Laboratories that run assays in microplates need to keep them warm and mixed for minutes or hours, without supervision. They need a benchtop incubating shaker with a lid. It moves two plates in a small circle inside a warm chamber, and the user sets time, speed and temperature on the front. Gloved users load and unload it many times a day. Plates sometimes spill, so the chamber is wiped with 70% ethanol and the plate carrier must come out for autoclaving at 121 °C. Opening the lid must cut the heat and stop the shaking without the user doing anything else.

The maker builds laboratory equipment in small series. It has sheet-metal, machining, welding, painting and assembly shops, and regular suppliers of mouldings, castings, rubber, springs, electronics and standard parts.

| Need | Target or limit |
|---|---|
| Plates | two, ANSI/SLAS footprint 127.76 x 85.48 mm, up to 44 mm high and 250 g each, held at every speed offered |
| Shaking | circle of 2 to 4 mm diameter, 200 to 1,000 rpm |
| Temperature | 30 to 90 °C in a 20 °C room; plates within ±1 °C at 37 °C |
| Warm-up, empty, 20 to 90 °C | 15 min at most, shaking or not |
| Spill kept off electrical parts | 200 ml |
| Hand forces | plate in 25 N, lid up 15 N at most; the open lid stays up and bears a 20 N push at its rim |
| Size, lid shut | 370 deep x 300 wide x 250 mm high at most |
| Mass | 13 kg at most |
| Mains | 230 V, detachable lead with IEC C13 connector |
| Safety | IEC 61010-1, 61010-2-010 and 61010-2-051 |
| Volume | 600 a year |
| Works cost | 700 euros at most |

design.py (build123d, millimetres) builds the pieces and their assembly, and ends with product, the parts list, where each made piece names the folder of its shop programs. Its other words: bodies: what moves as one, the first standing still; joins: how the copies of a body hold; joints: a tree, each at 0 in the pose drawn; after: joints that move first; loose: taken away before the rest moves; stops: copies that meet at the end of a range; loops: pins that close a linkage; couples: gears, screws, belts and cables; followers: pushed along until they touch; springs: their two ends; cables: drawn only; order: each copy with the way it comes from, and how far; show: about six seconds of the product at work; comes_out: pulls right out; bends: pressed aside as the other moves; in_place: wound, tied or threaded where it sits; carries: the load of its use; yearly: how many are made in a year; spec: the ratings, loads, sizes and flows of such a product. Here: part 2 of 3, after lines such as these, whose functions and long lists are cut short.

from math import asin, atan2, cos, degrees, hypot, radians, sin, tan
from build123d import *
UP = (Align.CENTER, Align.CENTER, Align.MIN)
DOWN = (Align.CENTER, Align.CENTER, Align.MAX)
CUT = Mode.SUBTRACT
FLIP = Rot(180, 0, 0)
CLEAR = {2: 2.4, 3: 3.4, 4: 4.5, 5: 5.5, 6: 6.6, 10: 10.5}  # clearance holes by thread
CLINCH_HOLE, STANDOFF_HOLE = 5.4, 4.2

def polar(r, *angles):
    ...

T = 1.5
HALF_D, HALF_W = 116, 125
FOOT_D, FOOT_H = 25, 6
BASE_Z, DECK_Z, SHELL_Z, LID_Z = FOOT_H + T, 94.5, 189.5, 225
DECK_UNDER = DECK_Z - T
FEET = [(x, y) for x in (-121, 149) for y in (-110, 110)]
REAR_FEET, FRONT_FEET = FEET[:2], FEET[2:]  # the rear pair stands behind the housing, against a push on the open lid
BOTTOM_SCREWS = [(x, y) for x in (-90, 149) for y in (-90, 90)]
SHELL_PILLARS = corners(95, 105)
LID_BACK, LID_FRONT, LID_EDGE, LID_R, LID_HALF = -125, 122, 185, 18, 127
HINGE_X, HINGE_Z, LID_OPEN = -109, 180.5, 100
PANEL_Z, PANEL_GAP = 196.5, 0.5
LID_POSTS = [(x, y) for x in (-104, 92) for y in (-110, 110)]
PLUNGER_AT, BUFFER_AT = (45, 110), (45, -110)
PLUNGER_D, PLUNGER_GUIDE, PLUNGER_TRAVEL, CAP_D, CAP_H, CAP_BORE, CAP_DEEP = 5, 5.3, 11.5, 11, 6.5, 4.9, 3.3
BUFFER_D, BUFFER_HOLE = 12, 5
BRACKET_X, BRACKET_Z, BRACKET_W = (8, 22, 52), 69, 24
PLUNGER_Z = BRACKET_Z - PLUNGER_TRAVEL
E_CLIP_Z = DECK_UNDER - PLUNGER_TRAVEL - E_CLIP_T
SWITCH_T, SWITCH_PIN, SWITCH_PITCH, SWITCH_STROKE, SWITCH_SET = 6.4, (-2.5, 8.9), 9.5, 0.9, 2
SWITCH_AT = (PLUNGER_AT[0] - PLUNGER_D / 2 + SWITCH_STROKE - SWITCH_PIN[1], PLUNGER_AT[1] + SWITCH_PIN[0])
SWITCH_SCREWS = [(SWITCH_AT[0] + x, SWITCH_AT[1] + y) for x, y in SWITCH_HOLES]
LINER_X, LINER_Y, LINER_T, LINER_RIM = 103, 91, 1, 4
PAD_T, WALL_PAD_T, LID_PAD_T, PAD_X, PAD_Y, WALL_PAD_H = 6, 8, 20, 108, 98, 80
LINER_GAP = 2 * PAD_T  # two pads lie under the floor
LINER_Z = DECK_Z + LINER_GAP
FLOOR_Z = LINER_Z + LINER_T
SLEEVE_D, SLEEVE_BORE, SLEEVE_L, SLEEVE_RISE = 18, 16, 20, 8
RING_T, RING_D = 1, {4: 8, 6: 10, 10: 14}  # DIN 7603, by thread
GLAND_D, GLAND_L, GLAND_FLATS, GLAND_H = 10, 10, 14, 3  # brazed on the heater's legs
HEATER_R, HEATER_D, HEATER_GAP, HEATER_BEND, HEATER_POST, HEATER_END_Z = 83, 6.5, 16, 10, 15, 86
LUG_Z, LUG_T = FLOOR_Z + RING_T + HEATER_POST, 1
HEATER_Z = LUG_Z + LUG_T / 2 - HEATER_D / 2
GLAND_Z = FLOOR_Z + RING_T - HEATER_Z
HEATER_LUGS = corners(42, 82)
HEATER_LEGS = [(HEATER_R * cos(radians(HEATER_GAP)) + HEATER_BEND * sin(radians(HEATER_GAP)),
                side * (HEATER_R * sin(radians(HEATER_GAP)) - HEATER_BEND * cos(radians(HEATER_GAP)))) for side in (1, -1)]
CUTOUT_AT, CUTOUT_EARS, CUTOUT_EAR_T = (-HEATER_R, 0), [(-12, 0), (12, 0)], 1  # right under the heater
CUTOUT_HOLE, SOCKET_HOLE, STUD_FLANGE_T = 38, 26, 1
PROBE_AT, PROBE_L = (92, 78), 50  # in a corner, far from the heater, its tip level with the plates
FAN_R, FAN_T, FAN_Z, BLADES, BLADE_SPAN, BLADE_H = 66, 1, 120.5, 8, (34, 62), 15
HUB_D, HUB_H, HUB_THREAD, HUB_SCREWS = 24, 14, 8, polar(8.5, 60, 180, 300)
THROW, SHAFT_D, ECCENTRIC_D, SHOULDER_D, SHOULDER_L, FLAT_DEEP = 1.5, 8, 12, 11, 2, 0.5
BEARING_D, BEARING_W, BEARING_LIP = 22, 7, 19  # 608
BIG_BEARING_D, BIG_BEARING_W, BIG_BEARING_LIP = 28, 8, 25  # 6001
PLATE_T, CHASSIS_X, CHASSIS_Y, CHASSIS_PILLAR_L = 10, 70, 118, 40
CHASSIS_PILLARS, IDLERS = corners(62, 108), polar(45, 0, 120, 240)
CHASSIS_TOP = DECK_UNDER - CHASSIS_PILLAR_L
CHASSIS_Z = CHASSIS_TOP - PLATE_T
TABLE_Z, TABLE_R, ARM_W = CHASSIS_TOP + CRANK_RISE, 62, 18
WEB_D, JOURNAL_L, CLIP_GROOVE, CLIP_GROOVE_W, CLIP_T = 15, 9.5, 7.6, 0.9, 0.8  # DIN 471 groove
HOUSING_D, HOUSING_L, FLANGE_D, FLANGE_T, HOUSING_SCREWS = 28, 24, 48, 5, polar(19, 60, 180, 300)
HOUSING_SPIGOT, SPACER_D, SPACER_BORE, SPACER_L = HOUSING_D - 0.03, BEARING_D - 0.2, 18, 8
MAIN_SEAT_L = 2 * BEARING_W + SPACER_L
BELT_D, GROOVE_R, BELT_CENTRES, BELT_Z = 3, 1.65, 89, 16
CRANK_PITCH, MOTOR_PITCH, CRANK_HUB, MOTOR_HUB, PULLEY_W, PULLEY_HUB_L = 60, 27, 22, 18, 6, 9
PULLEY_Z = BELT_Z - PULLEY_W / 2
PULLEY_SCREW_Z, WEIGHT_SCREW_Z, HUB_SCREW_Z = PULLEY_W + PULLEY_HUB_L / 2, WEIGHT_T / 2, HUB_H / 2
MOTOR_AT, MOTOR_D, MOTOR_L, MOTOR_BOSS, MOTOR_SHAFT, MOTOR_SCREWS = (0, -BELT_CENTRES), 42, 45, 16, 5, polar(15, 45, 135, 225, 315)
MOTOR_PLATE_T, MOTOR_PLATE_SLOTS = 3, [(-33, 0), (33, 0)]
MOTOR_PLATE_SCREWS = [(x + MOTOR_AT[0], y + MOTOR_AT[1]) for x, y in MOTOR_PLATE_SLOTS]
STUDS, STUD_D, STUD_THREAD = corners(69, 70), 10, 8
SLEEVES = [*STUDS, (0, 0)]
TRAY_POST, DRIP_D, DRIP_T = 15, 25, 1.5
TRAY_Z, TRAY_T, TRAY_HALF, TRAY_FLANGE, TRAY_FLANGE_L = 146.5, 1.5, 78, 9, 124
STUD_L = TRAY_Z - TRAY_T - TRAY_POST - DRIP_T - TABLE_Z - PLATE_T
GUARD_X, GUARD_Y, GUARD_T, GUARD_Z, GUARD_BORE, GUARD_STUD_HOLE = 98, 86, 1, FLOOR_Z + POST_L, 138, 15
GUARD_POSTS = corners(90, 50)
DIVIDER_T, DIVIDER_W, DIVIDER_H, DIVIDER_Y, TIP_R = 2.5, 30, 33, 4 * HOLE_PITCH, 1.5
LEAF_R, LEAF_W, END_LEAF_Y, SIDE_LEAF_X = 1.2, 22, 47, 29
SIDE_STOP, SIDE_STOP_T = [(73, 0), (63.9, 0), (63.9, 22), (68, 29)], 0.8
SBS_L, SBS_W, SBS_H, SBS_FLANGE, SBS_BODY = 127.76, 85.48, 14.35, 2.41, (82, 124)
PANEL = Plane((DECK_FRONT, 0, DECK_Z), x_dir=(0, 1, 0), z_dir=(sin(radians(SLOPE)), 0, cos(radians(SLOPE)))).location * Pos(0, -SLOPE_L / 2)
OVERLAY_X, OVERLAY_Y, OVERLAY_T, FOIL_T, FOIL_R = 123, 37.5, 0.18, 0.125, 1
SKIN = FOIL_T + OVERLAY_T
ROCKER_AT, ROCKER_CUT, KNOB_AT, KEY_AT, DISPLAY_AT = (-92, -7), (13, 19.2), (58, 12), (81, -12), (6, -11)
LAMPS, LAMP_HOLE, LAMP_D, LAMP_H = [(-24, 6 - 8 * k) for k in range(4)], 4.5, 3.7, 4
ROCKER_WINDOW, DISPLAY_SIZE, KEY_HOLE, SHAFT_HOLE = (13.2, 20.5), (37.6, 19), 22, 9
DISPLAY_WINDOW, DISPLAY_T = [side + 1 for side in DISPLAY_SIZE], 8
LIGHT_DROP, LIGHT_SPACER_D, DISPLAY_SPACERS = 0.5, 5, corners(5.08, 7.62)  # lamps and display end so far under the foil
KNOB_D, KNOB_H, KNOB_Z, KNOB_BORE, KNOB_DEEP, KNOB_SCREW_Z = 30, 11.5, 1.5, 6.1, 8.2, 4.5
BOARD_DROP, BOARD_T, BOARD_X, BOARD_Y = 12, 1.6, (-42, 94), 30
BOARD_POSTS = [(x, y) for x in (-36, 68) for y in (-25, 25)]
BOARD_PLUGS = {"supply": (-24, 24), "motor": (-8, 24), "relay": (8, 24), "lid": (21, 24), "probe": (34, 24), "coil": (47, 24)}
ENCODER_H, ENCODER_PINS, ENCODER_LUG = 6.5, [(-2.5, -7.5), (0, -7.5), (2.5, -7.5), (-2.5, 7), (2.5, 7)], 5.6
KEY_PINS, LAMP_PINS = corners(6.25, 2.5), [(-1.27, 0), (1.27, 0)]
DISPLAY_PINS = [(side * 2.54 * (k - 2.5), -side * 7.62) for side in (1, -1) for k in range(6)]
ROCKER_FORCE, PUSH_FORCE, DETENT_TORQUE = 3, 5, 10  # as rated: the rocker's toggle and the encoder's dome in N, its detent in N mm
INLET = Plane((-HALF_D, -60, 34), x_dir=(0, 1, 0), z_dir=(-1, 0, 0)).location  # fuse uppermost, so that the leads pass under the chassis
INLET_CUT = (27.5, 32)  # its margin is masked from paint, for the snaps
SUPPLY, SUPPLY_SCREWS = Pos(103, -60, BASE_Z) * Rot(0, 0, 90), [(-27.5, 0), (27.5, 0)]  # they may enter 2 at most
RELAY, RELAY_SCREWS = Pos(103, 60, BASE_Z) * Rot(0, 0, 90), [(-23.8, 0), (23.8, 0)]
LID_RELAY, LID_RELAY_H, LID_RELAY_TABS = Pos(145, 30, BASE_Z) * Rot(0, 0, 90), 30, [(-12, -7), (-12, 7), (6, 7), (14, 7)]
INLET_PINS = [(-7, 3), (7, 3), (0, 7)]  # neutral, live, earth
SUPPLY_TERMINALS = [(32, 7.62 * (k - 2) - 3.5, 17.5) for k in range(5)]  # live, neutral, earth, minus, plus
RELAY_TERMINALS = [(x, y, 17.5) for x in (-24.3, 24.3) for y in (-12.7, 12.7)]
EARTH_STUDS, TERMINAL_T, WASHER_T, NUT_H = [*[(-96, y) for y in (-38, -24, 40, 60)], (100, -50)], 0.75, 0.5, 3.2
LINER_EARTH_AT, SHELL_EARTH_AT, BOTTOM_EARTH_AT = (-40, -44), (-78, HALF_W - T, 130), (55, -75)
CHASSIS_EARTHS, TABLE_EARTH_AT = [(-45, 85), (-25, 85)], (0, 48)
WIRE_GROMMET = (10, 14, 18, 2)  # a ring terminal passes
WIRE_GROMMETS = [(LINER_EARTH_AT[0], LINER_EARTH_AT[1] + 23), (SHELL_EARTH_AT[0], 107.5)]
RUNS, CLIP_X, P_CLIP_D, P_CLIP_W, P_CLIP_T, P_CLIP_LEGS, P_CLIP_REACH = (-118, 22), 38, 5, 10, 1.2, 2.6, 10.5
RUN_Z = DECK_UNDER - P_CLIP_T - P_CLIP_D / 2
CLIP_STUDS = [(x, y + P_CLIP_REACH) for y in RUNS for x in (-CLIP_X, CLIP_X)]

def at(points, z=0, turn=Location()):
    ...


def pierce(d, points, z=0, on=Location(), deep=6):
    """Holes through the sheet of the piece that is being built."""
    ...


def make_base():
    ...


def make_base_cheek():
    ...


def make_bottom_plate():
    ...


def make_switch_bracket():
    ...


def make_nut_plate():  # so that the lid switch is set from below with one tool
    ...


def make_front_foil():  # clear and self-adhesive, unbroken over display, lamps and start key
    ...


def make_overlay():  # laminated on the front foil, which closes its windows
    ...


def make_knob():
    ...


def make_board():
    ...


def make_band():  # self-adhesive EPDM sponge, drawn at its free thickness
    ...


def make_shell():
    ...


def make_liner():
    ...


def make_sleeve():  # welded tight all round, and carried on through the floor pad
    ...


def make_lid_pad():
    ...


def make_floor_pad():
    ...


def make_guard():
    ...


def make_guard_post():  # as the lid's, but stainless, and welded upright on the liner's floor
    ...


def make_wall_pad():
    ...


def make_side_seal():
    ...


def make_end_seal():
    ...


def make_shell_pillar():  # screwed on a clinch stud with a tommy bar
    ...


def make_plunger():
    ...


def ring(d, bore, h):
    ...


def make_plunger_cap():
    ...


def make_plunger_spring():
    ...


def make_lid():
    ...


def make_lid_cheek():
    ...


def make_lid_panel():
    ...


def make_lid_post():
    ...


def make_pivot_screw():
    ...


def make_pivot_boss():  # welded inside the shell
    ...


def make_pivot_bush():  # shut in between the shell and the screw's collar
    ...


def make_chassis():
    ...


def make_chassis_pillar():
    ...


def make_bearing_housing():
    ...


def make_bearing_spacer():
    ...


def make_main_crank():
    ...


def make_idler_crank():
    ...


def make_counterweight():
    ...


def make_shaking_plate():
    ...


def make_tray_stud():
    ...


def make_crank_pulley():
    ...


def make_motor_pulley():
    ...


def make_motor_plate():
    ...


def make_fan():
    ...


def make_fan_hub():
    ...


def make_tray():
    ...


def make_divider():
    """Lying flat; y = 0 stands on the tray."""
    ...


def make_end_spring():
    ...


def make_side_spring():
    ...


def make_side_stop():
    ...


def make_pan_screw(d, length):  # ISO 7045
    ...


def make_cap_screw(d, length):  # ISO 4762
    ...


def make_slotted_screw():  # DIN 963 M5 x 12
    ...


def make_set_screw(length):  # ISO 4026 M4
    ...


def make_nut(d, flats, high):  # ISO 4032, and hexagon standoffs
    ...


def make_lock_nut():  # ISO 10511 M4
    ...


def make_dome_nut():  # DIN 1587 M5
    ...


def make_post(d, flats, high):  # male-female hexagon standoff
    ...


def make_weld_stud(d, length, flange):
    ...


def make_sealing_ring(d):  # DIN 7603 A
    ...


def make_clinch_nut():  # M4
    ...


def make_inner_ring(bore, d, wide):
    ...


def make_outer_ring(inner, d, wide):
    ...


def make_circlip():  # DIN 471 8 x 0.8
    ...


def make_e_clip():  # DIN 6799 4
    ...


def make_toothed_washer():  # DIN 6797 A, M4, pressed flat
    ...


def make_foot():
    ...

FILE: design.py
def make_buffer():
    with BuildPart() as buffer:
        Cylinder(BUFFER_D / 2, PANEL_Z - SHELL_Z, align=UP)
        fillet(buffer.edges().group_by(Axis.Z)[-1], 1)
        Cylinder(BUFFER_HOLE / 2, T, align=DOWN)
        with Locations((0, 0, -T)):
            Cone(1.8, BUFFER_HOLE / 2 + 0.7, 3, align=DOWN)
    return buffer.part


def make_wire_grommet():
    bore, hole, across, flange = WIRE_GROMMET
    with BuildPart() as grommet:
        with Locations((0, 0, flange / 2), (0, 0, -T - flange / 2)):
            Cylinder(across / 2, flange)
        fillet(grommet.edges(), 0.4 * flange)
        Cylinder(hole / 2, T, align=DOWN)
        Hole(bore / 2)
        fillet(grommet.edges().filter_by(GeomType.CIRCLE).filter_by(lambda e: abs(e.radius - bore / 2) < 0.01), 0.2 * flange)
    return grommet.part


def make_cable_clip():
    loop, bend, end = (P_CLIP_D + P_CLIP_T) / 2, 1 + P_CLIP_T / 2, P_CLIP_REACH + P_CLIP_W / 2  # to the middle of the band
    middle, upper = loop + P_CLIP_T / 2, P_CLIP_LEGS - P_CLIP_T / 2
    fall = asin((middle - upper - bend) / (loop + bend))
    knee = (loop + bend) * cos(fall)
    with BuildPart() as clip:
        with BuildLine(Plane.XZ) as path:
            Line((end, P_CLIP_T / 2), (0, P_CLIP_T / 2))
            CenterArc((0, middle), loop, -90, -270 - degrees(fall))
            CenterArc((knee, upper + bend), bend, 180 - degrees(fall), 90 + degrees(fall))
            Line((knee, upper), (end, upper))
        with BuildSketch(Plane((end, 0, P_CLIP_T / 2), x_dir=(0, 1, 0), z_dir=(-1, 0, 0))):
            Rectangle(P_CLIP_W, P_CLIP_T)
        sweep(path=path.line)
        pierce(4.4, [(P_CLIP_REACH, 0)])
        fillet(clip.edges().filter_by(Axis.Z).group_by(Axis.X)[-1], 0.4 * P_CLIP_W)
    return clip.part


def make_belt():
    r1, r2 = CRANK_PITCH / 2, MOTOR_PITCH / 2
    a = asin((r1 - r2) / BELT_CENTRES)
    p1, p2 = (r1 * sin(a), r1 * cos(a)), (BELT_CENTRES + r2 * sin(a), r2 * cos(a))
    with BuildPart() as belt:
        with BuildLine() as middle:
            Line(p1, p2)
            ThreePointArc(p2, (BELT_CENTRES + r2, 0), (p2[0], -p2[1]))
            Line((p2[0], -p2[1]), (p1[0], -p1[1]))
            ThreePointArc((p1[0], -p1[1]), (-r1, 0), p1)
        with BuildSketch(Plane((*p1, 0), z_dir=(cos(a), -sin(a), 0))):
            Circle(BELT_D / 2)
        sweep(path=middle.wire())
    return belt.part


def make_motor():
    with BuildPart() as motor:
        Cylinder(MOTOR_D / 2, MOTOR_L, align=DOWN)
        fillet(motor.edges().group_by(Axis.Z)[0], 2)
        Cylinder(MOTOR_BOSS / 2, 2, align=UP)
        Cylinder(MOTOR_SHAFT / 2 + 0.02, 20, mode=CUT)
        pierce(3, MOTOR_SCREWS, deep=12)
    return motor.part


def make_motor_shaft():
    with BuildPart() as shaft:
        with Locations((0, 0, -9)):
            Cylinder(MOTOR_SHAFT / 2, 37, align=UP)
        with Locations((MOTOR_SHAFT / 2 - FLAT_DEEP, 0, 10)):
            Box(2, MOTOR_SHAFT, 20, align=(Align.MIN, Align.CENTER, Align.MIN), mode=CUT)
    return shaft.part


def make_heater():
    (x, y), drop = HEATER_LEGS[0], HEATER_END_Z - HEATER_Z
    with BuildPart() as heater:
        with BuildLine() as path:
            ring_arc = CenterArc((0, 0), HEATER_R, HEATER_GAP, 360 - 2 * HEATER_GAP)
            for end, leg, way in ((0, (x, y), -1), (1, (x, -y), 1)):
                TangentArc(ring_arc @ end, (*leg, -HEATER_BEND), tangent=(ring_arc % end) * way)
                Line((*leg, -HEATER_BEND), (*leg, drop))
        with BuildSketch(Plane((x, y, drop))):
            Circle(HEATER_D / 2)
        sweep(path=path.wire())
        with Locations(*at(HEATER_LEGS, drop)):  # push-on tabs
            Box(6.3, 0.8, 8, align=DOWN)
        with Locations(*at(HEATER_LEGS, GLAND_Z)):  # glands
            add(make_nut(HEATER_D - 1, GLAND_FLATS, GLAND_H))
            Cylinder(GLAND_D / 2, GLAND_L, align=DOWN)
        with BuildSketch(Plane.XY.offset(LUG_Z - HEATER_Z)):  # lugs
            for lug in HEATER_LUGS:
                with Locations(Pos(lug) * Rot(0, 0, degrees(atan2(lug[1], lug[0])))):
                    with Locations((-3.5, 0)):
                        Rectangle(16, 10)
                    Circle(CLEAR[4] / 2, mode=CUT)
        extrude(amount=LUG_T)
    return heater.part


def make_probe():
    with BuildPart() as probe:
        with BuildSketch():
            RegularPolygon(5, 6, major_radius=False)
        extrude(amount=-5)
        Cylinder(2.5, 26, align=DOWN)
        Cylinder(3, 8, align=UP)
        Cylinder(1.5, 8 + PROBE_L, align=UP)
    return probe.part


def make_cutout():
    with BuildPart() as cutout:
        with BuildSketch(Plane.XY.offset(STUD_FLANGE_T)):
            Circle(10)
            SlotOverall(32, 8)
            with Locations(*CUTOUT_EARS):
                Circle(CLEAR[3] / 2, mode=CUT)
        extrude(amount=CUTOUT_EAR_T)
        Cylinder(7.5, 11, align=UP)
        Cylinder(1.5, 17, align=UP)  # reset button
        with Locations((-6, 0, 11), (6, 0, 11)):
            Box(0.8, 6.3, 9, align=UP)
    return cutout.part


def make_microswitch():
    with BuildPart() as case:
        with Locations((0, 2.2, 0)):
            Box(19.8, 10.2, SWITCH_T, align=UP)
        pierce(2.35, [(-SWITCH_PITCH / 2, 0), (SWITCH_PITCH / 2, 0)], deep=20)
        with Locations(Pos(SWITCH_PIN[0], 7.3, SWITCH_T / 2) * Rot(90, 0, 0)):
            Cylinder(1.05, 4.4, mode=CUT)
        with Locations((0, -4.9, SWITCH_T / 2)):  # the leads are moulded in
            Box(19.8, 4, SWITCH_T)
    return case.part


def make_microswitch_pin():
    with BuildPart() as pin:
        with Locations(Pos(*SWITCH_PIN, SWITCH_T / 2) * Rot(90, 0, 0)):
            Cylinder(1, 2.8, align=UP)
        fillet(pin.edges().group_by(Axis.Y)[-1], 0.4)
    return pin.part


def make_rocker_switch():
    wide, long = ROCKER_CUT
    with BuildPart() as housing:
        with BuildSketch():
            RectangleRounded(21, 15, 1)
        extrude(amount=2)
        chamfer(housing.edges().group_by(Axis.Z)[-1], 0.5)
        Box(long - 0.3, wide - 0.3, 12.5, align=DOWN)
        with BuildSketch(Plane.XZ):  # snap wedges
            Polygon((long / 2 - 0.2, -8), (long / 2 + 0.6, -3), (long / 2, -T - SKIN), (long / 2 - 0.2, -T - SKIN), align=None)
            mirror(about=Plane.YZ)
        extrude(amount=2.9, both=True)
        with Locations((0, 0, -4.6)):
            Box(long - 2.3, wide - 1.7, 10, align=UP, mode=CUT)
        with Locations(Pos(0, 0, 1) * Rot(90, 0, 0)):
            Cylinder(0.65, wide - 0.8, mode=CUT)
        with Locations(*[(x, 0, -12.5) for x in (-7, 0, 7)]):
            Box(0.8, 4.8, 7.5, align=DOWN)
    return housing.part


def make_rocker():
    with BuildPart() as rocker:
        with BuildSketch(Plane.XZ):
            Circle(8.3)
            Polygon((0, 1.3), (-8.3, 2.8), (-8.3, -2), (8.3, -2), (8.3, 2.8), align=None, mode=Mode.INTERSECT)
        extrude(amount=5.5, both=True)
        with Locations(Rot(90, 0, 0)):
            Cylinder(0.6, 12.1)
    return rocker.part


def make_encoder():
    with BuildPart() as body:
        Box(12, 13.2, ENCODER_H, align=DOWN)
        Cylinder(3.5, 5, align=UP)
        with Locations((0, 0, -3)):
            Cylinder(2.55, 10, align=UP, mode=CUT)
        with Locations(*[(x, y * 0.9, 1.5 - ENCODER_H) for x, y in ENCODER_PINS]):
            Box(0.8, 1.9, 0.4)
        with Locations(*at(ENCODER_PINS, 1.6 - ENCODER_H)):
            Box(0.8, 0.4, 5.1, align=DOWN)
        with Locations(*at([(-ENCODER_LUG, 0), (ENCODER_LUG, 0)], -ENCODER_H)):
            Box(0.6, 2.1, 3, align=DOWN)
    return body.part


def make_encoder_shaft():
    with BuildPart() as shaft:
        with Locations((0, 0, 15)):
            Cylinder(3, 9.5, align=DOWN)
            Cylinder(2.5, 17.4, align=DOWN)
        with Locations((1.5, 0, 8)):
            Box(3, 6, 7, align=(Align.MIN, Align.CENTER, Align.MIN), mode=CUT)
    return shaft.part


def make_key_switch():
    with BuildPart() as body:
        Box(12, 12, 3.5, align=UP)
        with Locations((0, 0, 2.2)):
            Cylinder(3.5, 2, align=UP, mode=CUT)
        with Locations(*at(KEY_PINS, 1.3)):
            Box(0.6, 0.9, 4.8, align=DOWN)
    return body.part


def make_key_button():
    with BuildPart() as button:
        with Locations((0, 0, BOARD_DROP)):
            Cylinder(3.4, BOARD_DROP - 2.7, align=DOWN)
    return button.part


def make_display():
    with BuildPart() as display:
        Box(*DISPLAY_SIZE, DISPLAY_T, align=DOWN)
        with Locations(*at(DISPLAY_PINS, -DISPLAY_T)):
            Cylinder(0.3, 7.5, align=DOWN)
        with BuildSketch(), GridLocations(12.7, 0, 3, 1):  # segments
            with GridLocations(0, 6.4, 1, 3):
                Rectangle(5, 1.3)
            with GridLocations(6.8, 6.4, 2, 2):
                Rectangle(1.3, 5.2)
        extrude(amount=-0.2, mode=CUT)
    return display.part


def make_lamp():
    with BuildPart() as lamp:
        Cylinder(LAMP_D / 2, LAMP_H, align=DOWN)
        with Locations(*at(LAMP_PINS, -LAMP_H)):
            Box(0.5, 0.5, 11.5, align=DOWN)
    return lamp.part


def make_light_spacer(light):
    with BuildPart() as spacer:
        Cylinder(LIGHT_SPACER_D / 2, BOARD_DROP - LIGHT_DROP - light, align=UP)
        with Locations(*LAMP_PINS):
            Hole(0.45)
    return spacer.part


def make_inlet():  # IEC 60320 C14
    with BuildPart() as inlet:
        with BuildSketch():
            RectangleRounded(31, 36, 2)
        extrude(amount=3)
        Box(INLET_CUT[0] - 0.4, INLET_CUT[1] - 0.4, 24, align=DOWN)
        with BuildSketch(Plane.XY.offset(3)), Locations((0, 5)):
            Polygon((-12.3, -8.3), (12.3, -8.3), (12.3, 3.3), (7.3, 8.3), (-7.3, 8.3), (-12.3, 3.3), align=None)
        extrude(amount=-16.5, mode=CUT)
        with Locations(*at(INLET_PINS, -14)):
            Box(2, 4, 15.5, align=UP)
            Box(0.8, 6.3, 18, align=DOWN)
        with BuildSketch(Plane.XZ):  # snaps
            Polygon((13.25, -8.5), (14.5, -T), (13.25, -T), align=None)
            mirror(about=Plane.YZ)
        extrude(amount=4, both=True)
        with BuildSketch(Plane.XY.offset(3)), Locations((0, -10.2)):  # fuse drawer
            Rectangle(24, 8)
            Rectangle(23, 7, mode=CUT)
        extrude(amount=-1.5, mode=CUT)
    return inlet.part


def make_supply():
    with BuildPart() as supply:
        Box(78, 51, 28, align=UP)
        with Locations((32, 0, 15)):
            Box(14, 51, 13, align=UP, mode=CUT)
        with Locations(*SUPPLY_TERMINALS):
            Cylinder(2.7, 2.5, align=DOWN)
        pierce(3, SUPPLY_SCREWS, deep=4)
    return supply.part


def make_relay():
    with BuildPart() as relay:
        Box(60, 45, 23, align=UP)
        with Locations(*at(RELAY_SCREWS, 23)):
            CounterBoreHole(CLEAR[4] / 2, 5, 20)
        with Locations(*[(x, y, 15) for x, y, z in RELAY_TERMINALS]):
            Box(12, 11, 8, align=UP, mode=CUT)
            Cylinder(3.5, 2.5, align=UP)
    return relay.part


def make_lid_relay():
    with BuildPart() as relay:
        Box(36, 28, LID_RELAY_H, align=UP)
        Box(58, 14, 3, align=UP)
        pierce(CLEAR[4], RELAY_SCREWS, deep=8)
        with Locations(*at(LID_RELAY_TABS, LID_RELAY_H)):
            Box(0.8, 6.3, 8, align=UP)
    return relay.part


def make_ring_terminal():
    with BuildPart() as terminal:
        with BuildSketch():
            Circle(4)
            Rectangle(8, 2.8, align=(Align.MIN, Align.CENTER))
            Circle(2.15, mode=CUT)
        extrude(amount=TERMINAL_T)
        with Locations(Pos(7, 0, 2.15) * Rot(0, 90, 0)):
            Cylinder(2.15, 10, align=UP)
    return terminal.part


def make_microplate():  # ANSI/SLAS 1 to 4, 96 wells
    with BuildPart() as plate:
        with BuildSketch():
            RectangleRounded(SBS_W, SBS_L, 3.2)
        extrude(amount=SBS_FLANGE)
        with BuildSketch():
            RectangleRounded(*SBS_BODY, 2)
        extrude(amount=SBS_H)
        Box(SBS_BODY[0] - 2, SBS_BODY[1] - 2, 2.4, align=UP, mode=CUT)
        with BuildSketch(Plane.XY.offset(SBS_H)), GridLocations(9, 9, 8, 12):
            Circle(3.4)
        extrude(amount=-10.8, mode=CUT)
    return plate.part


# ---- Places
CRANK = Rot(0, 0, -90)  # every throw points to -y as drawn
TABLE = Pos(0, -THROW)
TRAY = TABLE * Pos(0, 0, TRAY_Z)
ECCENTRIC = CRANK * Pos(THROW, 0)
MOTOR = Pos(*MOTOR_AT, CHASSIS_Z) * FLIP
FAN = CRANK * Pos(0, 0, FAN_Z)
BOARD = PANEL * Pos(0, 0, -BOARD_DROP)
ROCKER = PANEL * Pos(*ROCKER_AT, SKIN) * Rot(0, 0, 90)
ENCODER = BOARD * Pos(*KNOB_AT, ENCODER_H)
KNOB = PANEL * Pos(*KNOB_AT, KNOB_Z) * Rot(0, 0, -120)
SWITCH = Pos(*SWITCH_AT, BRACKET_Z - SWITCH_T) * Rot(0, 0, -90)
CUTOUT = Pos(*CUTOUT_AT, LINER_Z) * Rot(0, 0, 90) * FLIP
PROBE = Pos(*PROBE_AT, LINER_Z - RING_T)
# Earth terminals: five under the deck; on liner, shell and bottom plate; two on the chassis, and the shaking plate's, which earths the tray.
# Shell and liner screen the lid from all that is live.
WELD_STUDS = [Pos(*LINER_EARTH_AT, LINER_Z) * Rot(0, 0, 90) * FLIP, Plane(SHELL_EARTH_AT, x_dir=(0, 0, -1), z_dir=(0, -1, 0)).location]
NUTTED_EARTHS = [*[Pos(*xy, DECK_UNDER) * Rot(0, 0, turn) * FLIP for xy, turn in zip(EARTH_STUDS, (0, 0, 0, 90, -90))],
                 *[stud * Pos(0, 0, STUD_FLANGE_T) for stud in WELD_STUDS], Pos(*BOTTOM_EARTH_AT, BASE_Z) * Rot(0, 0, 90)]
SCREWED_EARTHS = [*[Pos(*xy, CHASSIS_TOP) * Rot(0, 0, turn) for xy, turn in zip(CHASSIS_EARTHS, (180, 0))],
                  TABLE * Pos(*TABLE_EARTH_AT, TABLE_Z + PLATE_T) * Rot(0, 0, 90)]
EARTHS, OVER_WASHER = NUTTED_EARTHS + SCREWED_EARTHS, Pos(0, 0, TERMINAL_T + WASHER_T)
HINGES = [Pos(HINGE_X, side * HALF_W, HINGE_Z) * Rot(-90 * side, 0, 0) for side in (-1, 1)]
WALLS = [(Rot(0, 0, turn), reach) for turn, reach in ((0, LINER_Y), (180, LINER_Y), (90, LINER_X), (270, LINER_X))]
NESTS = [TRAY * Rot(0, 0, turn) for turn in (0, 180)]
MICROPLATE = TRAY * Pos(DIVIDER_T / 2 + SBS_W / 2, SBS_L / 2 - SIDE_STOP[1][0])  # against the dividers and the stop
BEARINGS = [*at([(0, 0)], CHASSIS_TOP - MAIN_SEAT_L), *at([(0, 0), *IDLERS], CHASSIS_TOP - BEARING_W), *[TABLE * place for place in at(IDLERS, TABLE_Z)]]


def radial(z, tip, length):
    """The place of a set screw that comes in from +x, its tip so far from the axis."""
    return Pos(tip + length, 0, z) * Rot(0, 90, 0)


def copies(piece, places, on=Location()):
    return [on * place * piece for place in places]


if __name__ == "__main__":
    shaft_flat = SHAFT_D / 2 - FLAT_DEEP
    assembly = Compound(children=[
        make_base(),  # Base-1
        *copies(make_base_cheek(), [Plane.XZ.offset(y).location for y in (HALF_W - T, -HALF_W)]),  # Base cheek
        make_switch_bracket(),  # Switch bracket-1
        *copies(make_clinch_nut(), at(REAR_FEET, BASE_Z) + at(FRONT_FEET + BOTTOM_SCREWS, BASE_Z + T)),  # Clinch nut
        *copies(ring(STANDOFF_HOLE, 3, BOARD_DROP), at(BOARD_POSTS, turn=FLIP), PANEL),  # Board standoff
        *copies(Cylinder(2, 10, align=UP), at(EARTH_STUDS, DECK_Z, FLIP)),  # Earth stud
        *copies(make_weld_stud(4, 10, 9), WELD_STUDS),  # Weld stud
        *copies(make_pan_screw(4, 8), [Pos(*BOTTOM_EARTH_AT, FOOT_H) * FLIP, *[place * OVER_WASHER for place in SCREWED_EARTHS]]),  # Earth screw
        *copies(make_ring_terminal(), EARTHS),  # Earth terminal
        *copies(make_toothed_washer(), [place * Pos(0, 0, TERMINAL_T) for place in EARTHS]),  # Earth washer
        *copies(make_nut(4, 7, NUT_H), [place * OVER_WASHER for place in NUTTED_EARTHS]),  # Earth nut
        *copies(Cylinder(2, 10, align=UP), at(CLIP_STUDS, DECK_Z, FLIP)),  # Clip stud
        *copies(make_cable_clip(), at(CLIP_STUDS, DECK_UNDER, Rot(0, 0, 90) * FLIP * Pos(-P_CLIP_REACH, 0))),  # Cable clip
        *copies(make_lock_nut(), at(CLIP_STUDS, DECK_UNDER - P_CLIP_LEGS, FLIP)),  # Clip nut
        *copies(make_wire_grommet(), at(WIRE_GROMMETS, DECK_Z)),  # Wire grommet
        Pos(0, 0, FOOT_H) * make_bottom_plate(),  # Bottom plate-1
        *copies(make_pan_screw(4, 6), at(BOTTOM_SCREWS, FOOT_H, FLIP) + at(REAR_FEET, FOOT_H - 2, FLIP)),  # Bottom screw
        *copies(make_foot(), at(FEET, FOOT_H)),  # Foot
        *copies(make_pan_screw(4, 8), at(FRONT_FEET, FOOT_H - 2, FLIP)),  # Foot screw
        INLET * make_inlet(),  # Mains inlet-1
        SUPPLY * make_supply(),  # Power supply-1
        *copies(make_pan_screw(3, 3), at(SUPPLY_SCREWS, -T, FLIP), SUPPLY),  # Supply screw
        RELAY * make_relay(),  # Heater relay-1
        LID_RELAY * make_lid_relay(),  # Lid relay-1
        *copies(make_pan_screw(4, 12), [relay * place for relay in (RELAY, LID_RELAY) for place in at(RELAY_SCREWS, -T, FLIP)]),  # Relay screw
        *copies(make_lock_nut(), [relay * place for relay in (RELAY, LID_RELAY) for place in at(RELAY_SCREWS, 3)]),  # Relay nut
        PANEL * make_front_foil(),  # Front foil-1
        PANEL * Pos(0, 0, FOIL_T) * make_overlay(),  # Overlay-1
        ROCKER * make_rocker_switch(),  # Power switch-1
        ROCKER * Pos(0, 0, 1) * Rot(0, -10, 0) * make_rocker(),  # Rocker-1
        BOARD * Pos(0, 0, -BOARD_T) * make_board(),  # Control board-1
        *copies(make_pan_screw(3, 6), at(BOARD_POSTS, -BOARD_T, FLIP), BOARD),  # Board screw
        PANEL * Pos(*DISPLAY_AT, -LIGHT_DROP) * make_display(),  # Display-1
        *copies(make_light_spacer(DISPLAY_T), at(DISPLAY_SPACERS), BOARD * Pos(DISPLAY_AT)),  # Display spacer
        *copies(make_lamp(), at(LAMPS[:1], -LIGHT_DROP), PANEL),  # Run lamp
        *copies(make_lamp(), at(LAMPS[1:], -LIGHT_DROP), PANEL),  # Mode lamp
        *copies(make_light_spacer(LAMP_H), at(LAMPS), BOARD),  # Lamp spacer
        BOARD * Pos(*KEY_AT) * make_key_switch(),  # Key switch-1
        BOARD * Pos(*KEY_AT) * make_key_button(),  # Key button-1
        ENCODER * make_encoder(),  # Encoder-1
        ENCODER * Rot(0, 0, -120) * make_encoder_shaft(),  # Encoder shaft-1
        KNOB * make_knob(),  # Knob-1
        KNOB * radial(KNOB_SCREW_Z, 1.5, 10) * make_set_screw(10),  # Knob screw-1
        *copies(make_chassis_pillar(), at(CHASSIS_PILLARS, CHASSIS_TOP)),  # Chassis pillar
        Pos(0, 0, CHASSIS_Z) * make_chassis(),  # Chassis-1
        Pos(0, 0, CHASSIS_TOP) * make_bearing_housing(),  # Bearing housing-1
        Pos(0, 0, CHASSIS_TOP - BEARING_W - SPACER_L) * make_bearing_spacer(),  # Bearing spacer-1
        *copies(make_cap_screw(4, 12), at(HOUSING_SCREWS, CHASSIS_Z - FLANGE_T, FLIP) + at(MOTOR_PLATE_SCREWS, CHASSIS_Z - MOTOR_PLATE_T, FLIP)),  # Cap screw M4
        *copies(make_outer_ring(12.5, BEARING_D, BEARING_W), BEARINGS),  # Bearing outer
        *copies(make_inner_ring(SHAFT_D, 12.5, BEARING_W), BEARINGS),  # Bearing inner
        TABLE * Pos(0, 0, TABLE_Z) * make_outer_ring(17.1, BIG_BEARING_D, BIG_BEARING_W),  # Eccentric bearing outer-1
        TABLE * Pos(0, 0, TABLE_Z) * make_inner_ring(ECCENTRIC_D, 17.1, BIG_BEARING_W),  # Eccentric bearing inner-1
        CRANK * Pos(0, 0, CHASSIS_TOP) * make_main_crank(),  # Main crank-1
        *copies(make_idler_crank(), at(IDLERS, CHASSIS_TOP, CRANK)),  # Idler crank
        *copies(make_circlip(), at(IDLERS, CHASSIS_TOP - BEARING_W - CLIP_T) + at(IDLERS, TABLE_Z + BEARING_W, TABLE)),  # Circlip
        ECCENTRIC * Pos(0, 0, CHASSIS_TOP + SHOULDER_L) * make_counterweight(),  # Counterweight-1
        CRANK * Pos(0, 0, PULLEY_Z) * make_crank_pulley(),  # Crank pulley-1
        Pos(*MOTOR_AT, PULLEY_Z) * make_motor_pulley(),  # Motor pulley-1
        *copies(make_set_screw(6), [ECCENTRIC * radial(CHASSIS_TOP + SHOULDER_L + WEIGHT_SCREW_Z, ECCENTRIC_D / 2 - FLAT_DEEP, 6),
                                    CRANK * radial(PULLEY_Z + PULLEY_SCREW_Z, shaft_flat, 6), FAN * radial(FAN_T + HUB_SCREW_Z, shaft_flat, 6),
                                    Pos(*MOTOR_AT) * radial(PULLEY_Z + PULLEY_SCREW_Z, MOTOR_SHAFT / 2 - FLAT_DEEP, 6)]),  # Set screw
        CRANK * Pos(0, 0, BELT_Z) * make_belt(),  # Belt-1
        MOTOR * make_motor_plate(),  # Motor plate-1
        MOTOR * make_motor(),  # Motor-1
        MOTOR * make_motor_shaft(),  # Motor shaft-1
        *copies(make_pan_screw(3, 8), at(MOTOR_SCREWS, MOTOR_PLATE_T), MOTOR),  # Motor screw
        TABLE * Pos(0, 0, TABLE_Z) * make_shaking_plate(),  # Shaking plate-1
        *copies(make_tray_stud(), at(STUDS, TABLE_Z + PLATE_T), TABLE),  # Tray stud
        *copies(ring(DRIP_D, 5.3, DRIP_T), at(STUDS, TABLE_Z + PLATE_T + STUD_L), TABLE),  # Drip washer
        *copies(make_post(5, 8, TRAY_POST), at(STUDS, -TRAY_T, FLIP), TRAY),  # Tray post
        *copies(make_cap_screw(5, 20), at(CHASSIS_PILLARS, CHASSIS_Z, FLIP) + at(STUDS, TABLE_Z, TABLE * FLIP)),  # Cap screw M5
        *copies(make_shell_pillar(), at(SHELL_PILLARS, DECK_Z)),  # Shell pillar
        *copies(Cylinder(2.5, 10, align=UP), at(SHELL_PILLARS, DECK_UNDER)),  # Pillar stud
        *copies(make_pan_screw(5, 10), at(CHASSIS_PILLARS, DECK_Z)),  # Pillar screw
        *copies(make_nut(4, 7, LINER_GAP), at(HEATER_LUGS, DECK_Z)),  # Liner standoff
        *copies(make_pan_screw(4, 6), at(HEATER_LUGS, DECK_UNDER, FLIP)),  # Standoff screw
        *copies(make_floor_pad(), [Pos(0, 0, DECK_Z + k * PAD_T) for k in (0, 1)]),  # Floor pad
        Pos(0, 0, LINER_Z) * make_liner(),  # Liner-1
        *copies(make_sleeve(), at(SLEEVES, FLOOR_Z + SLEEVE_RISE - SLEEVE_L)),  # Sleeve
        *copies(make_wall_pad(), [turn * Pos(0, -reach, LINER_Z + WALL_PAD_H / 2) * Rot(90, 0, 0) for turn, reach in WALLS]),  # Wall pad
        *copies(make_sealing_ring(4), at(HEATER_LUGS, FLOOR_Z)),  # Post ring
        *copies(make_post(4, 7, HEATER_POST), at(HEATER_LUGS, FLOOR_Z + RING_T)),  # Heater post
        Pos(0, 0, HEATER_Z) * make_heater(),  # Heater-1
        *copies(make_sealing_ring(GLAND_D), at(HEATER_LEGS, FLOOR_Z)),  # Gland ring
        *copies(make_nut(GLAND_D, 16, 5), at(HEATER_LEGS, LINER_Z, FLIP)),  # Gland nut
        *copies(make_pan_screw(4, 8), at(HEATER_LUGS, LUG_Z + LUG_T)),  # Heater screw
        *copies(make_guard_post(), at(GUARD_POSTS, GUARD_Z, FLIP)),  # Guard post
        Pos(0, 0, GUARD_Z) * make_guard(),  # Guard-1
        *copies(make_pan_screw(4, 8), at(GUARD_POSTS, GUARD_Z + GUARD_T)),  # Guard screw
        CUTOUT * make_cutout(),  # Thermal cut-out-1
        *copies(make_weld_stud(3, 8, 4.5), at(CUTOUT_EARS), CUTOUT),  # Cut-out stud
        *copies(make_nut(3, 5.5, 3.7), at(CUTOUT_EARS, STUD_FLANGE_T + CUTOUT_EAR_T), CUTOUT),  # Cut-out nut
        PROBE * make_probe(),  # Temperature probe-1
        PROBE * make_sealing_ring(6),  # Probe ring-1
        Pos(*PROBE_AT, FLOOR_Z) * make_nut(6, 10, 5.2),  # Probe nut-1
        FAN * make_fan(),  # Fan-1
        FAN * Pos(0, 0, FAN_T) * make_fan_hub(),  # Fan hub-1
        *copies(make_pan_screw(3, 8), at(HUB_SCREWS, turn=FLIP), FAN),  # Fan screw
        Pos(0, 0, DECK_Z) * make_band(),  # Band-1
        Pos(0, 0, SHELL_Z) * make_shell(),  # Shell-1
        *copies(make_pivot_boss(), [hinge * Pos(0, 0, -T) * FLIP for hinge in HINGES]),  # Pivot boss
        *copies(make_slotted_screw(), at(SHELL_PILLARS, SHELL_Z, Rot(0, 0, 60))),  # Shell screw
        *copies(make_side_seal(), [turn * Pos(0, reach - LINER_T, SHELL_Z) for turn, reach in WALLS[:2]]),  # Side seal
        *copies(make_end_seal(), [turn * Pos(0, reach - LINER_T, SHELL_Z) for turn, reach in WALLS[2:]]),  # End seal
        Pos(*BUFFER_AT, SHELL_Z) * make_buffer(),  # Lid buffer-1
        Pos(*PLUNGER_AT, PLUNGER_Z) * make_plunger(),  # Plunger-1
        Pos(*PLUNGER_AT, PANEL_Z - CAP_H) * make_plunger_cap(),  # Plunger cap-1
        Pos(*PLUNGER_AT, BRACKET_Z + T) * make_plunger_spring(),  # Plunger spring-1
        Pos(*PLUNGER_AT, E_CLIP_Z) * Rot(0, 0, 90) * make_e_clip(),  # Plunger clip-1
        SWITCH * make_microswitch(),  # Lid switch-1
        SWITCH * Pos(0, -SWITCH_STROKE) * make_microswitch_pin(),  # Lid switch pin-1
        *copies(make_pan_screw(2, 10), at(SWITCH_SCREWS, BRACKET_Z - SWITCH_T, FLIP)),  # Switch screw
        Pos(*SWITCH_AT, BRACKET_Z + T) * make_nut_plate(),  # Nut plate-1
        TRAY * make_tray(),  # Tray-1
        *copies(make_divider(), [nest * Plane.YZ.location * Pos(DIVIDER_Y, 0, -DIVIDER_T / 2) for nest in NESTS]),  # Divider
        *copies(make_end_spring(), [nest * Pos(0, side * END_LEAF_Y) for nest in NESTS for side in (-1, 1)]),  # End spring
        *copies(make_side_spring(), [nest * Pos(SIDE_LEAF_X, 0) * Rot(0, 0, 90) for nest in NESTS]),  # Side spring
        *copies(make_side_stop(), [nest * Pos(SIDE_LEAF_X, 0) * Rot(0, 0, -90) for nest in NESTS]),  # Side stop
        *copies(ring(10, 5.3, 1), at(STUDS), TRAY),  # Tray washer
        *copies(make_dome_nut(), at(STUDS, 1), TRAY),  # Dome nut
        MICROPLATE * make_microplate(),  # Microplate-1
        make_lid(),  # Lid-1
        *copies(make_lid_cheek(), [Plane.XZ.offset(y).location for y in (LID_HALF, -LID_HALF - T)]),  # Lid cheek

        *copies(make_lid_post(), at(LID_POSTS, PANEL_Z + T)),  # Lid post
        Pos(0, 0, PANEL_Z + T) * make_lid_pad(),  # Lid pad-1
        Pos(0, 0, PANEL_Z) * make_lid_panel(),  # Lid panel-1
        *copies(make_pan_screw(4, 8), at(LID_POSTS, PANEL_Z, FLIP)),  # Panel screw
        *copies(make_pivot_bush(), [hinge * Pos(0, 0, LID_HALF - HALF_W) for hinge in HINGES]),  # Pivot bush
        *copies(make_pivot_screw(), HINGES),  # Pivot screw
    ])


# ---- Product
def made(name, material, finish, **more):
    return {name: {"folder": name.lower().replace(" ", "_"), "material": material, "finish": finish, **more}}


def bought(name, what, finish="zinc steel", material=None, grams=None, **more):
    return {name: {"bought": what, "finish": finish, **({"material": material, "grams": grams} if material else {}), **more}}


def thread(d, pitch, start, end, male=False, xy=(0, 0)):
    return {"male": male, "d": d, "pitch": pitch, "from": [*xy, start], "to": [*xy, end]}


def n(name, *numbers):
    """Copies by their numbers; one number alone counts from the first copy."""
    return [f"{name}-{k}" for k in (range(1, numbers[0] + 1) if len(numbers) == 1 else numbers)]


def joins(kind, ones, others):
    ones, others = ([x] if isinstance(x, str) else x for x in (ones, others))
    return [[one, others[k % len(others)], kind] for k, one in enumerate(ones)]


def put(names, way=(0, 0, 1), travel=30):
    return {"put": [names] if isinstance(names, str) else names, "from": list(way), "travel": travel}


def lead(names, *path):
    return {"put": [names] if isinstance(names, str) else names, "path": [list(move) for move in path]}


def group(name, steps, **move):
    return [{"group": name, "steps": steps}, {"put": ["@" + name], **move}]


def earth(k, side=(0, 0, 1), travel=30):
    """The steps that fasten one earth terminal."""
    last = f"Earth nut-{k}" if k <= len(NUTTED_EARTHS) else f"Earth screw-{k - len(NUTTED_EARTHS) + 1}"
    return [put(name, side, travel) for name in (f"Earth terminal-{k}", f"Earth washer-{k}", last)]


def act(name, joint, start, end, grip, point, by, curve, source="worked"):
    return {"act": name, "joint": joint, "from": start, "to": end, "grip": grip, "at": point, "hold": "Base-1", "by": by, "curve": curve, "source": source}


def spot(place, *point):
    return list((place * Pos(*point)).position)


def way(place, *direction):
    return list((place * Pos(*direction)).position - place.position)


def wire(colour, *points, d=2.2, ends_on="frame"):
    points = [Vector(p) for p in points]
    ways = [(b - a).normalized() for a, b in zip([points[0], *points], [*points[1:], points[-1]])]
    bodies = ["frame"] * (len(points) - 1) + [ends_on]
    return {"d": d, "finish": colour + " plastic", "through": [[body, list(p), list(w)] for body, p, w in zip(bodies, points, ways)]}


def through_clips(run, place):
    """A wire's points in the two clips of a run, from back to front; place: its angle in the bundle."""
    (y, z), = polar(1.3, place)
    return [(x + end, RUNS[run] + y, RUN_Z + z) for x in (-CLIP_X, CLIP_X) for end in (-8, 8)]


def from_plug(name, side=0):
    """A lead's first two points, at a connector behind the board."""
    x, y = BOARD_PLUGS[name]
    return [spot(BOARD, x + side, y, z) for z in (-BOARD_T, -22)]


PAINT, STEEL, INOX = "#c9ccc8 paint", "steel DC01", "stainless steel 304"
TURNED, ALU = "free-cutting steel 11SMnPb30", "aluminium 6061-T6"
MOTOR_NAME = "brushless motor 24 V 15 W, 3000 rpm, with driver, brake input and pulse generator, 42 x 45"
ROCKER_NAME = f"mains switch with green lit rocker, snap-in, cut-out 19.2 x 13, 6 A, 230 V, operating force {ROCKER_FORCE} N"
ENCODER_NAME = f"rotary encoder 11 mm, 20 detents, 20 pulses, shaft 15, push switch {PUSH_FORCE} N, detent torque {DETENT_TORQUE} N mm"
KEY_NAME = "tactile switch 12 x 12 x 12, through-hole, 2.6 N"
SWITCH_NAME = "sealed microswitch IP67 with pin plunger and moulded leads, holes at 9.5, 2 A 30 V DC"
RATED = "peak and travel from the unit's data sheet"
X, Y, Z, BELOW = (1, 0, 0), (0, 1, 0), (0, 0, 1), (0, 0, -1)
OUT_BELOW = (0, 0, -100)
PAST_LIP, PAST_BRACKET = [(0, 0, -20), (25, 0, 0), OUT_BELOW], [(0, -20, 0), OUT_BELOW]
OUT, IN = way(PANEL, *Z), way(PANEL, *BELOW)
NEUTRAL, LIVE, GROUND = (spot(INLET, *pin, -31) for pin in INLET_PINS)
ROCKER_TABS = [spot(ROCKER, x, 0, -19.5) for x in (-7, 0, 7)]
SUPPLY_ENDS = [spot(SUPPLY, *end) for end in SUPPLY_TERMINALS]
RELAY_ENDS = [spot(RELAY, *end) for end in RELAY_TERMINALS]
LID_RELAY_ENDS = [spot(LID_RELAY, *tab, LID_RELAY_H + 7.5) for tab in LID_RELAY_TABS]
HEATER_TABS = [(*leg, HEATER_END_Z - 7.5) for leg in HEATER_LEGS]
CUTOUT_TABS = [spot(CUTOUT, x, 0, 19.5) for x in (-6, 6)]
EARTH_ENDS = [spot(place, 17, 0, 2.15) for place in EARTHS]
LID_GRIP, LID_RIM, PLATE_GRIP = [LID_FRONT + 11, 0, LID_EDGE - 9], [LID_FRONT - 20, -LID_HALF - 1, LID_EDGE], spot(MICROPLATE, 0, 0, SBS_H)
NUT_TURN = 360 * (STUD_THREAD - TRAY_T - 1) / 0.8
SEALS = n("Side seal", 2) + n("End seal", 2)
NEST = [[spring, "Microplate-1"] for spring in [*n("End spring", 2), "Side spring-1"]]

product = {
    "name": "Incubating microplate shaker",
    "yearly": 600,
    "pieces": {
        **made("Base", STEEL, PAINT), **made("Base cheek", STEEL, PAINT), **made("Switch bracket", STEEL, PAINT),
        **made("Bottom plate", "galvanised steel DX51D", "zinc steel"), **made("Shell", STEEL, PAINT),
        **made("Lid", STEEL, PAINT), **made("Lid cheek", STEEL, PAINT), **made("Lid panel", STEEL, PAINT),
        **made("Lid post", "mild steel S235", PAINT), **made("Pivot screw", "stainless steel 303", "stainless steel"),
        **made("Pivot bush", "acetal (POM)", "white plastic"), **made("Pivot boss", "mild steel S235", PAINT), **made("Band", "foam", "black rubber"),
        **made("Overlay", "PET", "#1fa9a8 plastic", flexible=True), **made("Knob", ALU, "#2a96a0 anodised aluminium"), **made("Control board", "FR4", "green"),
        **made("Liner", INOX, "stainless steel"), **made("Shell pillar", TURNED, "zinc steel"),
        **made("Floor pad", "foam", "white felt"), **made("Wall pad", "foam", "white felt"), **made("Lid pad", "foam", "white felt"),  # melamine, for 150 C
        **made("Side seal", "rubber EPDM", "black rubber"), **made("End seal", "rubber EPDM", "black rubber"),
        **made("Plunger", "stainless steel 303", "stainless steel"), **made("Plunger cap", "acetal (POM)", "black plastic"),
        **made("Plunger spring", INOX, "stainless steel"),
        **made("Chassis", ALU, "aluminium"), **made("Chassis pillar", TURNED, "zinc steel"),
        **made("Bearing housing", ALU, "aluminium"), **made("Bearing spacer", ALU, "aluminium"),
        **made("Main crank", "stainless steel 303", "stainless steel"), **made("Idler crank", "steel C45", "steel"),
        **made("Counterweight", "mild steel S235", "zinc steel"), **made("Shaking plate", ALU, "aluminium"),
        **made("Crank pulley", ALU, "aluminium"), **made("Motor pulley", ALU, "aluminium"), **made("Motor plate", "mild steel S235", "zinc steel"),
        **made("Fan", "aluminium 5052-H32", "aluminium"), **made("Fan hub", ALU, "aluminium"),
        **made("Tray stud", "stainless steel 303", "stainless steel"), **made("Tray", INOX, "stainless steel"), **made("Divider", INOX, "stainless steel"),
        **made("End spring", "stainless spring steel 301", "stainless steel", flexible=True),
        **made("Side spring", "stainless spring steel 301", "stainless steel", flexible=True),
        **made("Side stop", INOX, "stainless steel"), **made("Sleeve", INOX, "stainless steel"), **made("Guard", INOX, "stainless steel"), **made("Guard post", INOX, "stainless steel"), **made("Nut plate", "mild steel S235", "zinc steel"),
        **made("Front foil", "PET", "clear", flexible=True),
        **bought("Clinch nut", "CLINCH M4"), **bought("Board standoff", "STANDOFF M3x12"), **bought("Earth stud", "STUD M4x10"),
        **bought("Earth washer", "toothed lock washer DIN 6797 A, M4", "zinc steel", "spring steel", 0.1), **bought("Earth nut", "ISO4032 M4"),
        **bought("Earth screw", "ISO7045 M4x8", "stainless steel"), **bought("Clip stud", "STUD M4x10"), **bought("Clip nut", "ISO10511 M4"),
        **bought("Relay nut", "ISO10511 M4"), **bought("Pillar stud", "STUD M5x10"), **bought("Foot screw", "ISO7045 M4x8"), **bought("Bottom screw", "ISO7045 M4x6"),
        **bought("Supply screw", "ISO7045 M3x3"), **bought("Relay screw", "ISO7045 M4x12"), **bought("Board screw", "ISO7045 M3x6"),
        **bought("Knob screw", "ISO4026 M4x10", "blackened steel"), **bought("Set screw", "ISO4026 M4x6", "stainless steel"),
        **bought("Cap screw M4", "ISO4762 M4x12"), **bought("Cap screw M5", "ISO4762 M5x20"), **bought("Motor screw", "ISO7045 M3x8"),
        **bought("Pillar screw", "ISO7045 M5x10"), **bought("Switch screw", "ISO7045 M2x10"), **bought("Panel screw", "ISO7045 M4x8", "blackened steel"),
        **bought("Guard screw", "ISO7045 M4x8", "stainless steel"),
        **bought("Heater screw", "ISO7045 M4x8", "stainless steel"), **bought("Fan screw", "ISO7045 M3x8", "stainless steel"),
        **bought("Standoff screw", "ISO7045 M4x6"), **bought("Gland nut", "ISO4035 M10x1", "stainless steel"),
        **bought("Probe nut", "ISO4032 M6", "stainless steel"), **bought("Tray washer", "ISO7089 M5", "stainless steel"),
        **bought("Dome nut", "DIN1587 M5", "stainless steel"), **bought("Plunger clip", "DIN6799 4", flexible=True),
        **bought("Bearing outer", "BEARING 608", "steel"), **bought("Bearing inner", "BEARING 608", "steel"),
        **bought("Eccentric bearing outer", "BEARING 6001", "steel"), **bought("Eccentric bearing inner", "BEARING 6001", "steel"),
        **bought("Circlip", "shaft circlip DIN 471 8 x 0.8, groove 7.6 x 0.9", "blackened steel", "spring steel", 0.24, flexible=True),
        **bought("Shell screw", "slotted countersunk screw DIN 963 M5 x 12", "stainless steel", "stainless steel", 2, threads=[thread(5, 0.8, -2.5, -12, True)]),
        **bought("Liner standoff", "hexagon standoff M4 x 12, female-female, 7 across flats, stainless", "stainless steel", "stainless steel", 3,
                 threads=[thread(4, 0.7, 0, LINER_GAP)]),
        **bought("Heater post", "male-female hexagon standoff M4 x 15 + 8, 7 across flats, stainless", "stainless steel", "stainless steel", 4.6,
                 threads=[thread(4, 0.7, -1, -STUD_THREAD, True), thread(4, 0.7, HEATER_POST, 2)]),
        **bought("Tray post", "male-female hexagon standoff M5 x 15 + 8, 8 across flats, stainless", "stainless steel", "stainless steel", 6,
                 threads=[thread(5, 0.8, -1, -STUD_THREAD, True), thread(5, 0.8, TRAY_POST, 2)]),
        **bought("Drip washer", "large or penny washer M5, 25 x 1.5, stainless", "stainless steel", "stainless steel", 5.6),
        **bought("Weld stud", "large-flange earthing weld stud M4 x 10, flange 9, stainless", "stainless steel", "stainless steel", 1.4, threads=[thread(4, 0.7, 2, 10, True)]),
        **bought("Cut-out stud", "weld stud M3 x 8, ISO 13918 PT, stainless", "stainless steel", "stainless steel", 0.5, threads=[thread(3, 0.5, 2, 8, True)]),
        **bought("Cut-out nut", "all-metal lock nut DIN 980 M3, stainless", "stainless steel", "stainless steel", 0.5, threads=[thread(3, 0.5, 0, 3.7)]),
        **bought("Gland ring", "flat sealing ring DIN 7603 10 x 14 x 1, copper, for M10", "copper", "copper, annealed", 0.64),
        **bought("Probe ring", "flat sealing ring DIN 7603 6 x 10 x 1, copper, for M6", "copper", "copper, annealed", 0.43),
        **bought("Post ring", "flat sealing ring DIN 7603 4 x 8 x 1, copper, for M4", "copper", "copper, annealed", 0.33),
        **bought("Lamp spacer", "nylon LED spacer 5 x 7.5, two holes", "white plastic", "pa66", 0.15),
        **bought("Display spacer", "nylon LED spacer 5 x 3.5, two holes", "white plastic", "pa66", 0.07),
        **bought("Foot", "rubber foot 25 x 6 with washer, screw hole M4", "black rubber", "rubber", 4),
        **bought("Lid buffer", "push-in rubber buffer 12 x 7, for a 5 mm hole", "black rubber", "rubber", 1),
        **bought("Wire grommet", "rubber grommet for a 14 mm hole, 14 x 10, 1.5 mm panel", "black rubber", "rubber", 1.06, flexible=True),
        **bought("Cable clip", "nylon P-clip 5 mm, 10 wide, M4, black", "black plastic", "pa6", 0.6, flexible=True),
        **bought("Belt", "welded round belt of elastic 3 mm cord, 300 round", "green rubber", "rubber PU", 2.5),
        **bought("Motor", MOTOR_NAME, "black paint", "steel", 240, threads=[thread(3, 0.5, 0, -6, xy=xy) for xy in MOTOR_SCREWS]),
        **bought("Motor shaft", MOTOR_NAME, "steel", "steel", 6),
        **bought("Heater", "tubular ring heater 230 V 500 W, 166 x 6.5, with four lugs and two glands M10 x 1", "#3a3a3a paint", "stainless steel", 120,
                 threads=[thread(GLAND_D, 1, GLAND_Z - 1, GLAND_Z - GLAND_L, True, leg) for leg in HEATER_LEGS]),
        **bought("Thermal cut-out", "bimetal disc thermal cut-out, 130 C, manual reset, 10 A", "black plastic", "phenolic", 6),
        **bought("Temperature probe", "temperature probe Pt100 class A, 3 x 50, M6, cable, 200 C", "stainless steel", "stainless steel", 11, threads=[thread(6, 1, 0, 8, True)]),
        **bought("Mains inlet", "IEC appliance inlet C14, 10 A, with fuse, snap-in, 1.5 mm panel", "black plastic", "pa6", 17),
        **bought("Power supply", "enclosed power supply 24 V 25 W, 1.1 A, 78 x 51 x 28", "aluminium", "aluminium", 170,
                 threads=[thread(3, 0.5, 0, 2, xy=xy) for xy in SUPPLY_SCREWS]),
        **bought("Heater relay", "solid state relay 10 A, 24 to 380 V AC, control 3 to 32 V DC", "white plastic", "plastic, potted, on an aluminium base", 103),
        **bought("Lid relay", "power relay, one make contact 16 A 250 V AC, coil 24 V DC 1 W, flange with two M4 holes, push-on tabs", "black plastic", "pbt", 45),
        **bought("Earth terminal", "insulated ring terminal for an M4 stud, 1 mm2", "tin", "copper, tinned", 0.6),
        **bought("Power switch", ROCKER_NAME, "black plastic", "pa66", 3.2), **bought("Rocker", ROCKER_NAME, "#1c9a38 plastic", "pc", 1.1),
        **bought("Encoder", ENCODER_NAME, "zinc steel", "zinc steel", 4.5), **bought("Encoder shaft", ENCODER_NAME, "aluminium", "aluminium", 1.1),
        **bought("Key switch", KEY_NAME, "black plastic", "pa6", 0.85), **bought("Key button", KEY_NAME, "grey plastic", "pom", 0.44),
        **bought("Lid switch", SWITCH_NAME, "black plastic", "pbt", 1.6), **bought("Lid switch pin", SWITCH_NAME, "red plastic", "pbt", 0.02),
        **bought("Display", "LED display, 3 digits of 14.2, common cathode, 37.6 x 19", "#58b5ac plastic", "epoxy", 6),
        **bought("Run lamp", "flat-top LED, green", "#1d5f52 plastic", "epoxy", 0.2), **bought("Mode lamp", "flat-top LED, yellow", "#d08a28 plastic", "epoxy", 0.2),
        **bought("Microplate", "96-well microplate, ANSI/SLAS", "clear", "PP", 60, prop=True),
    },
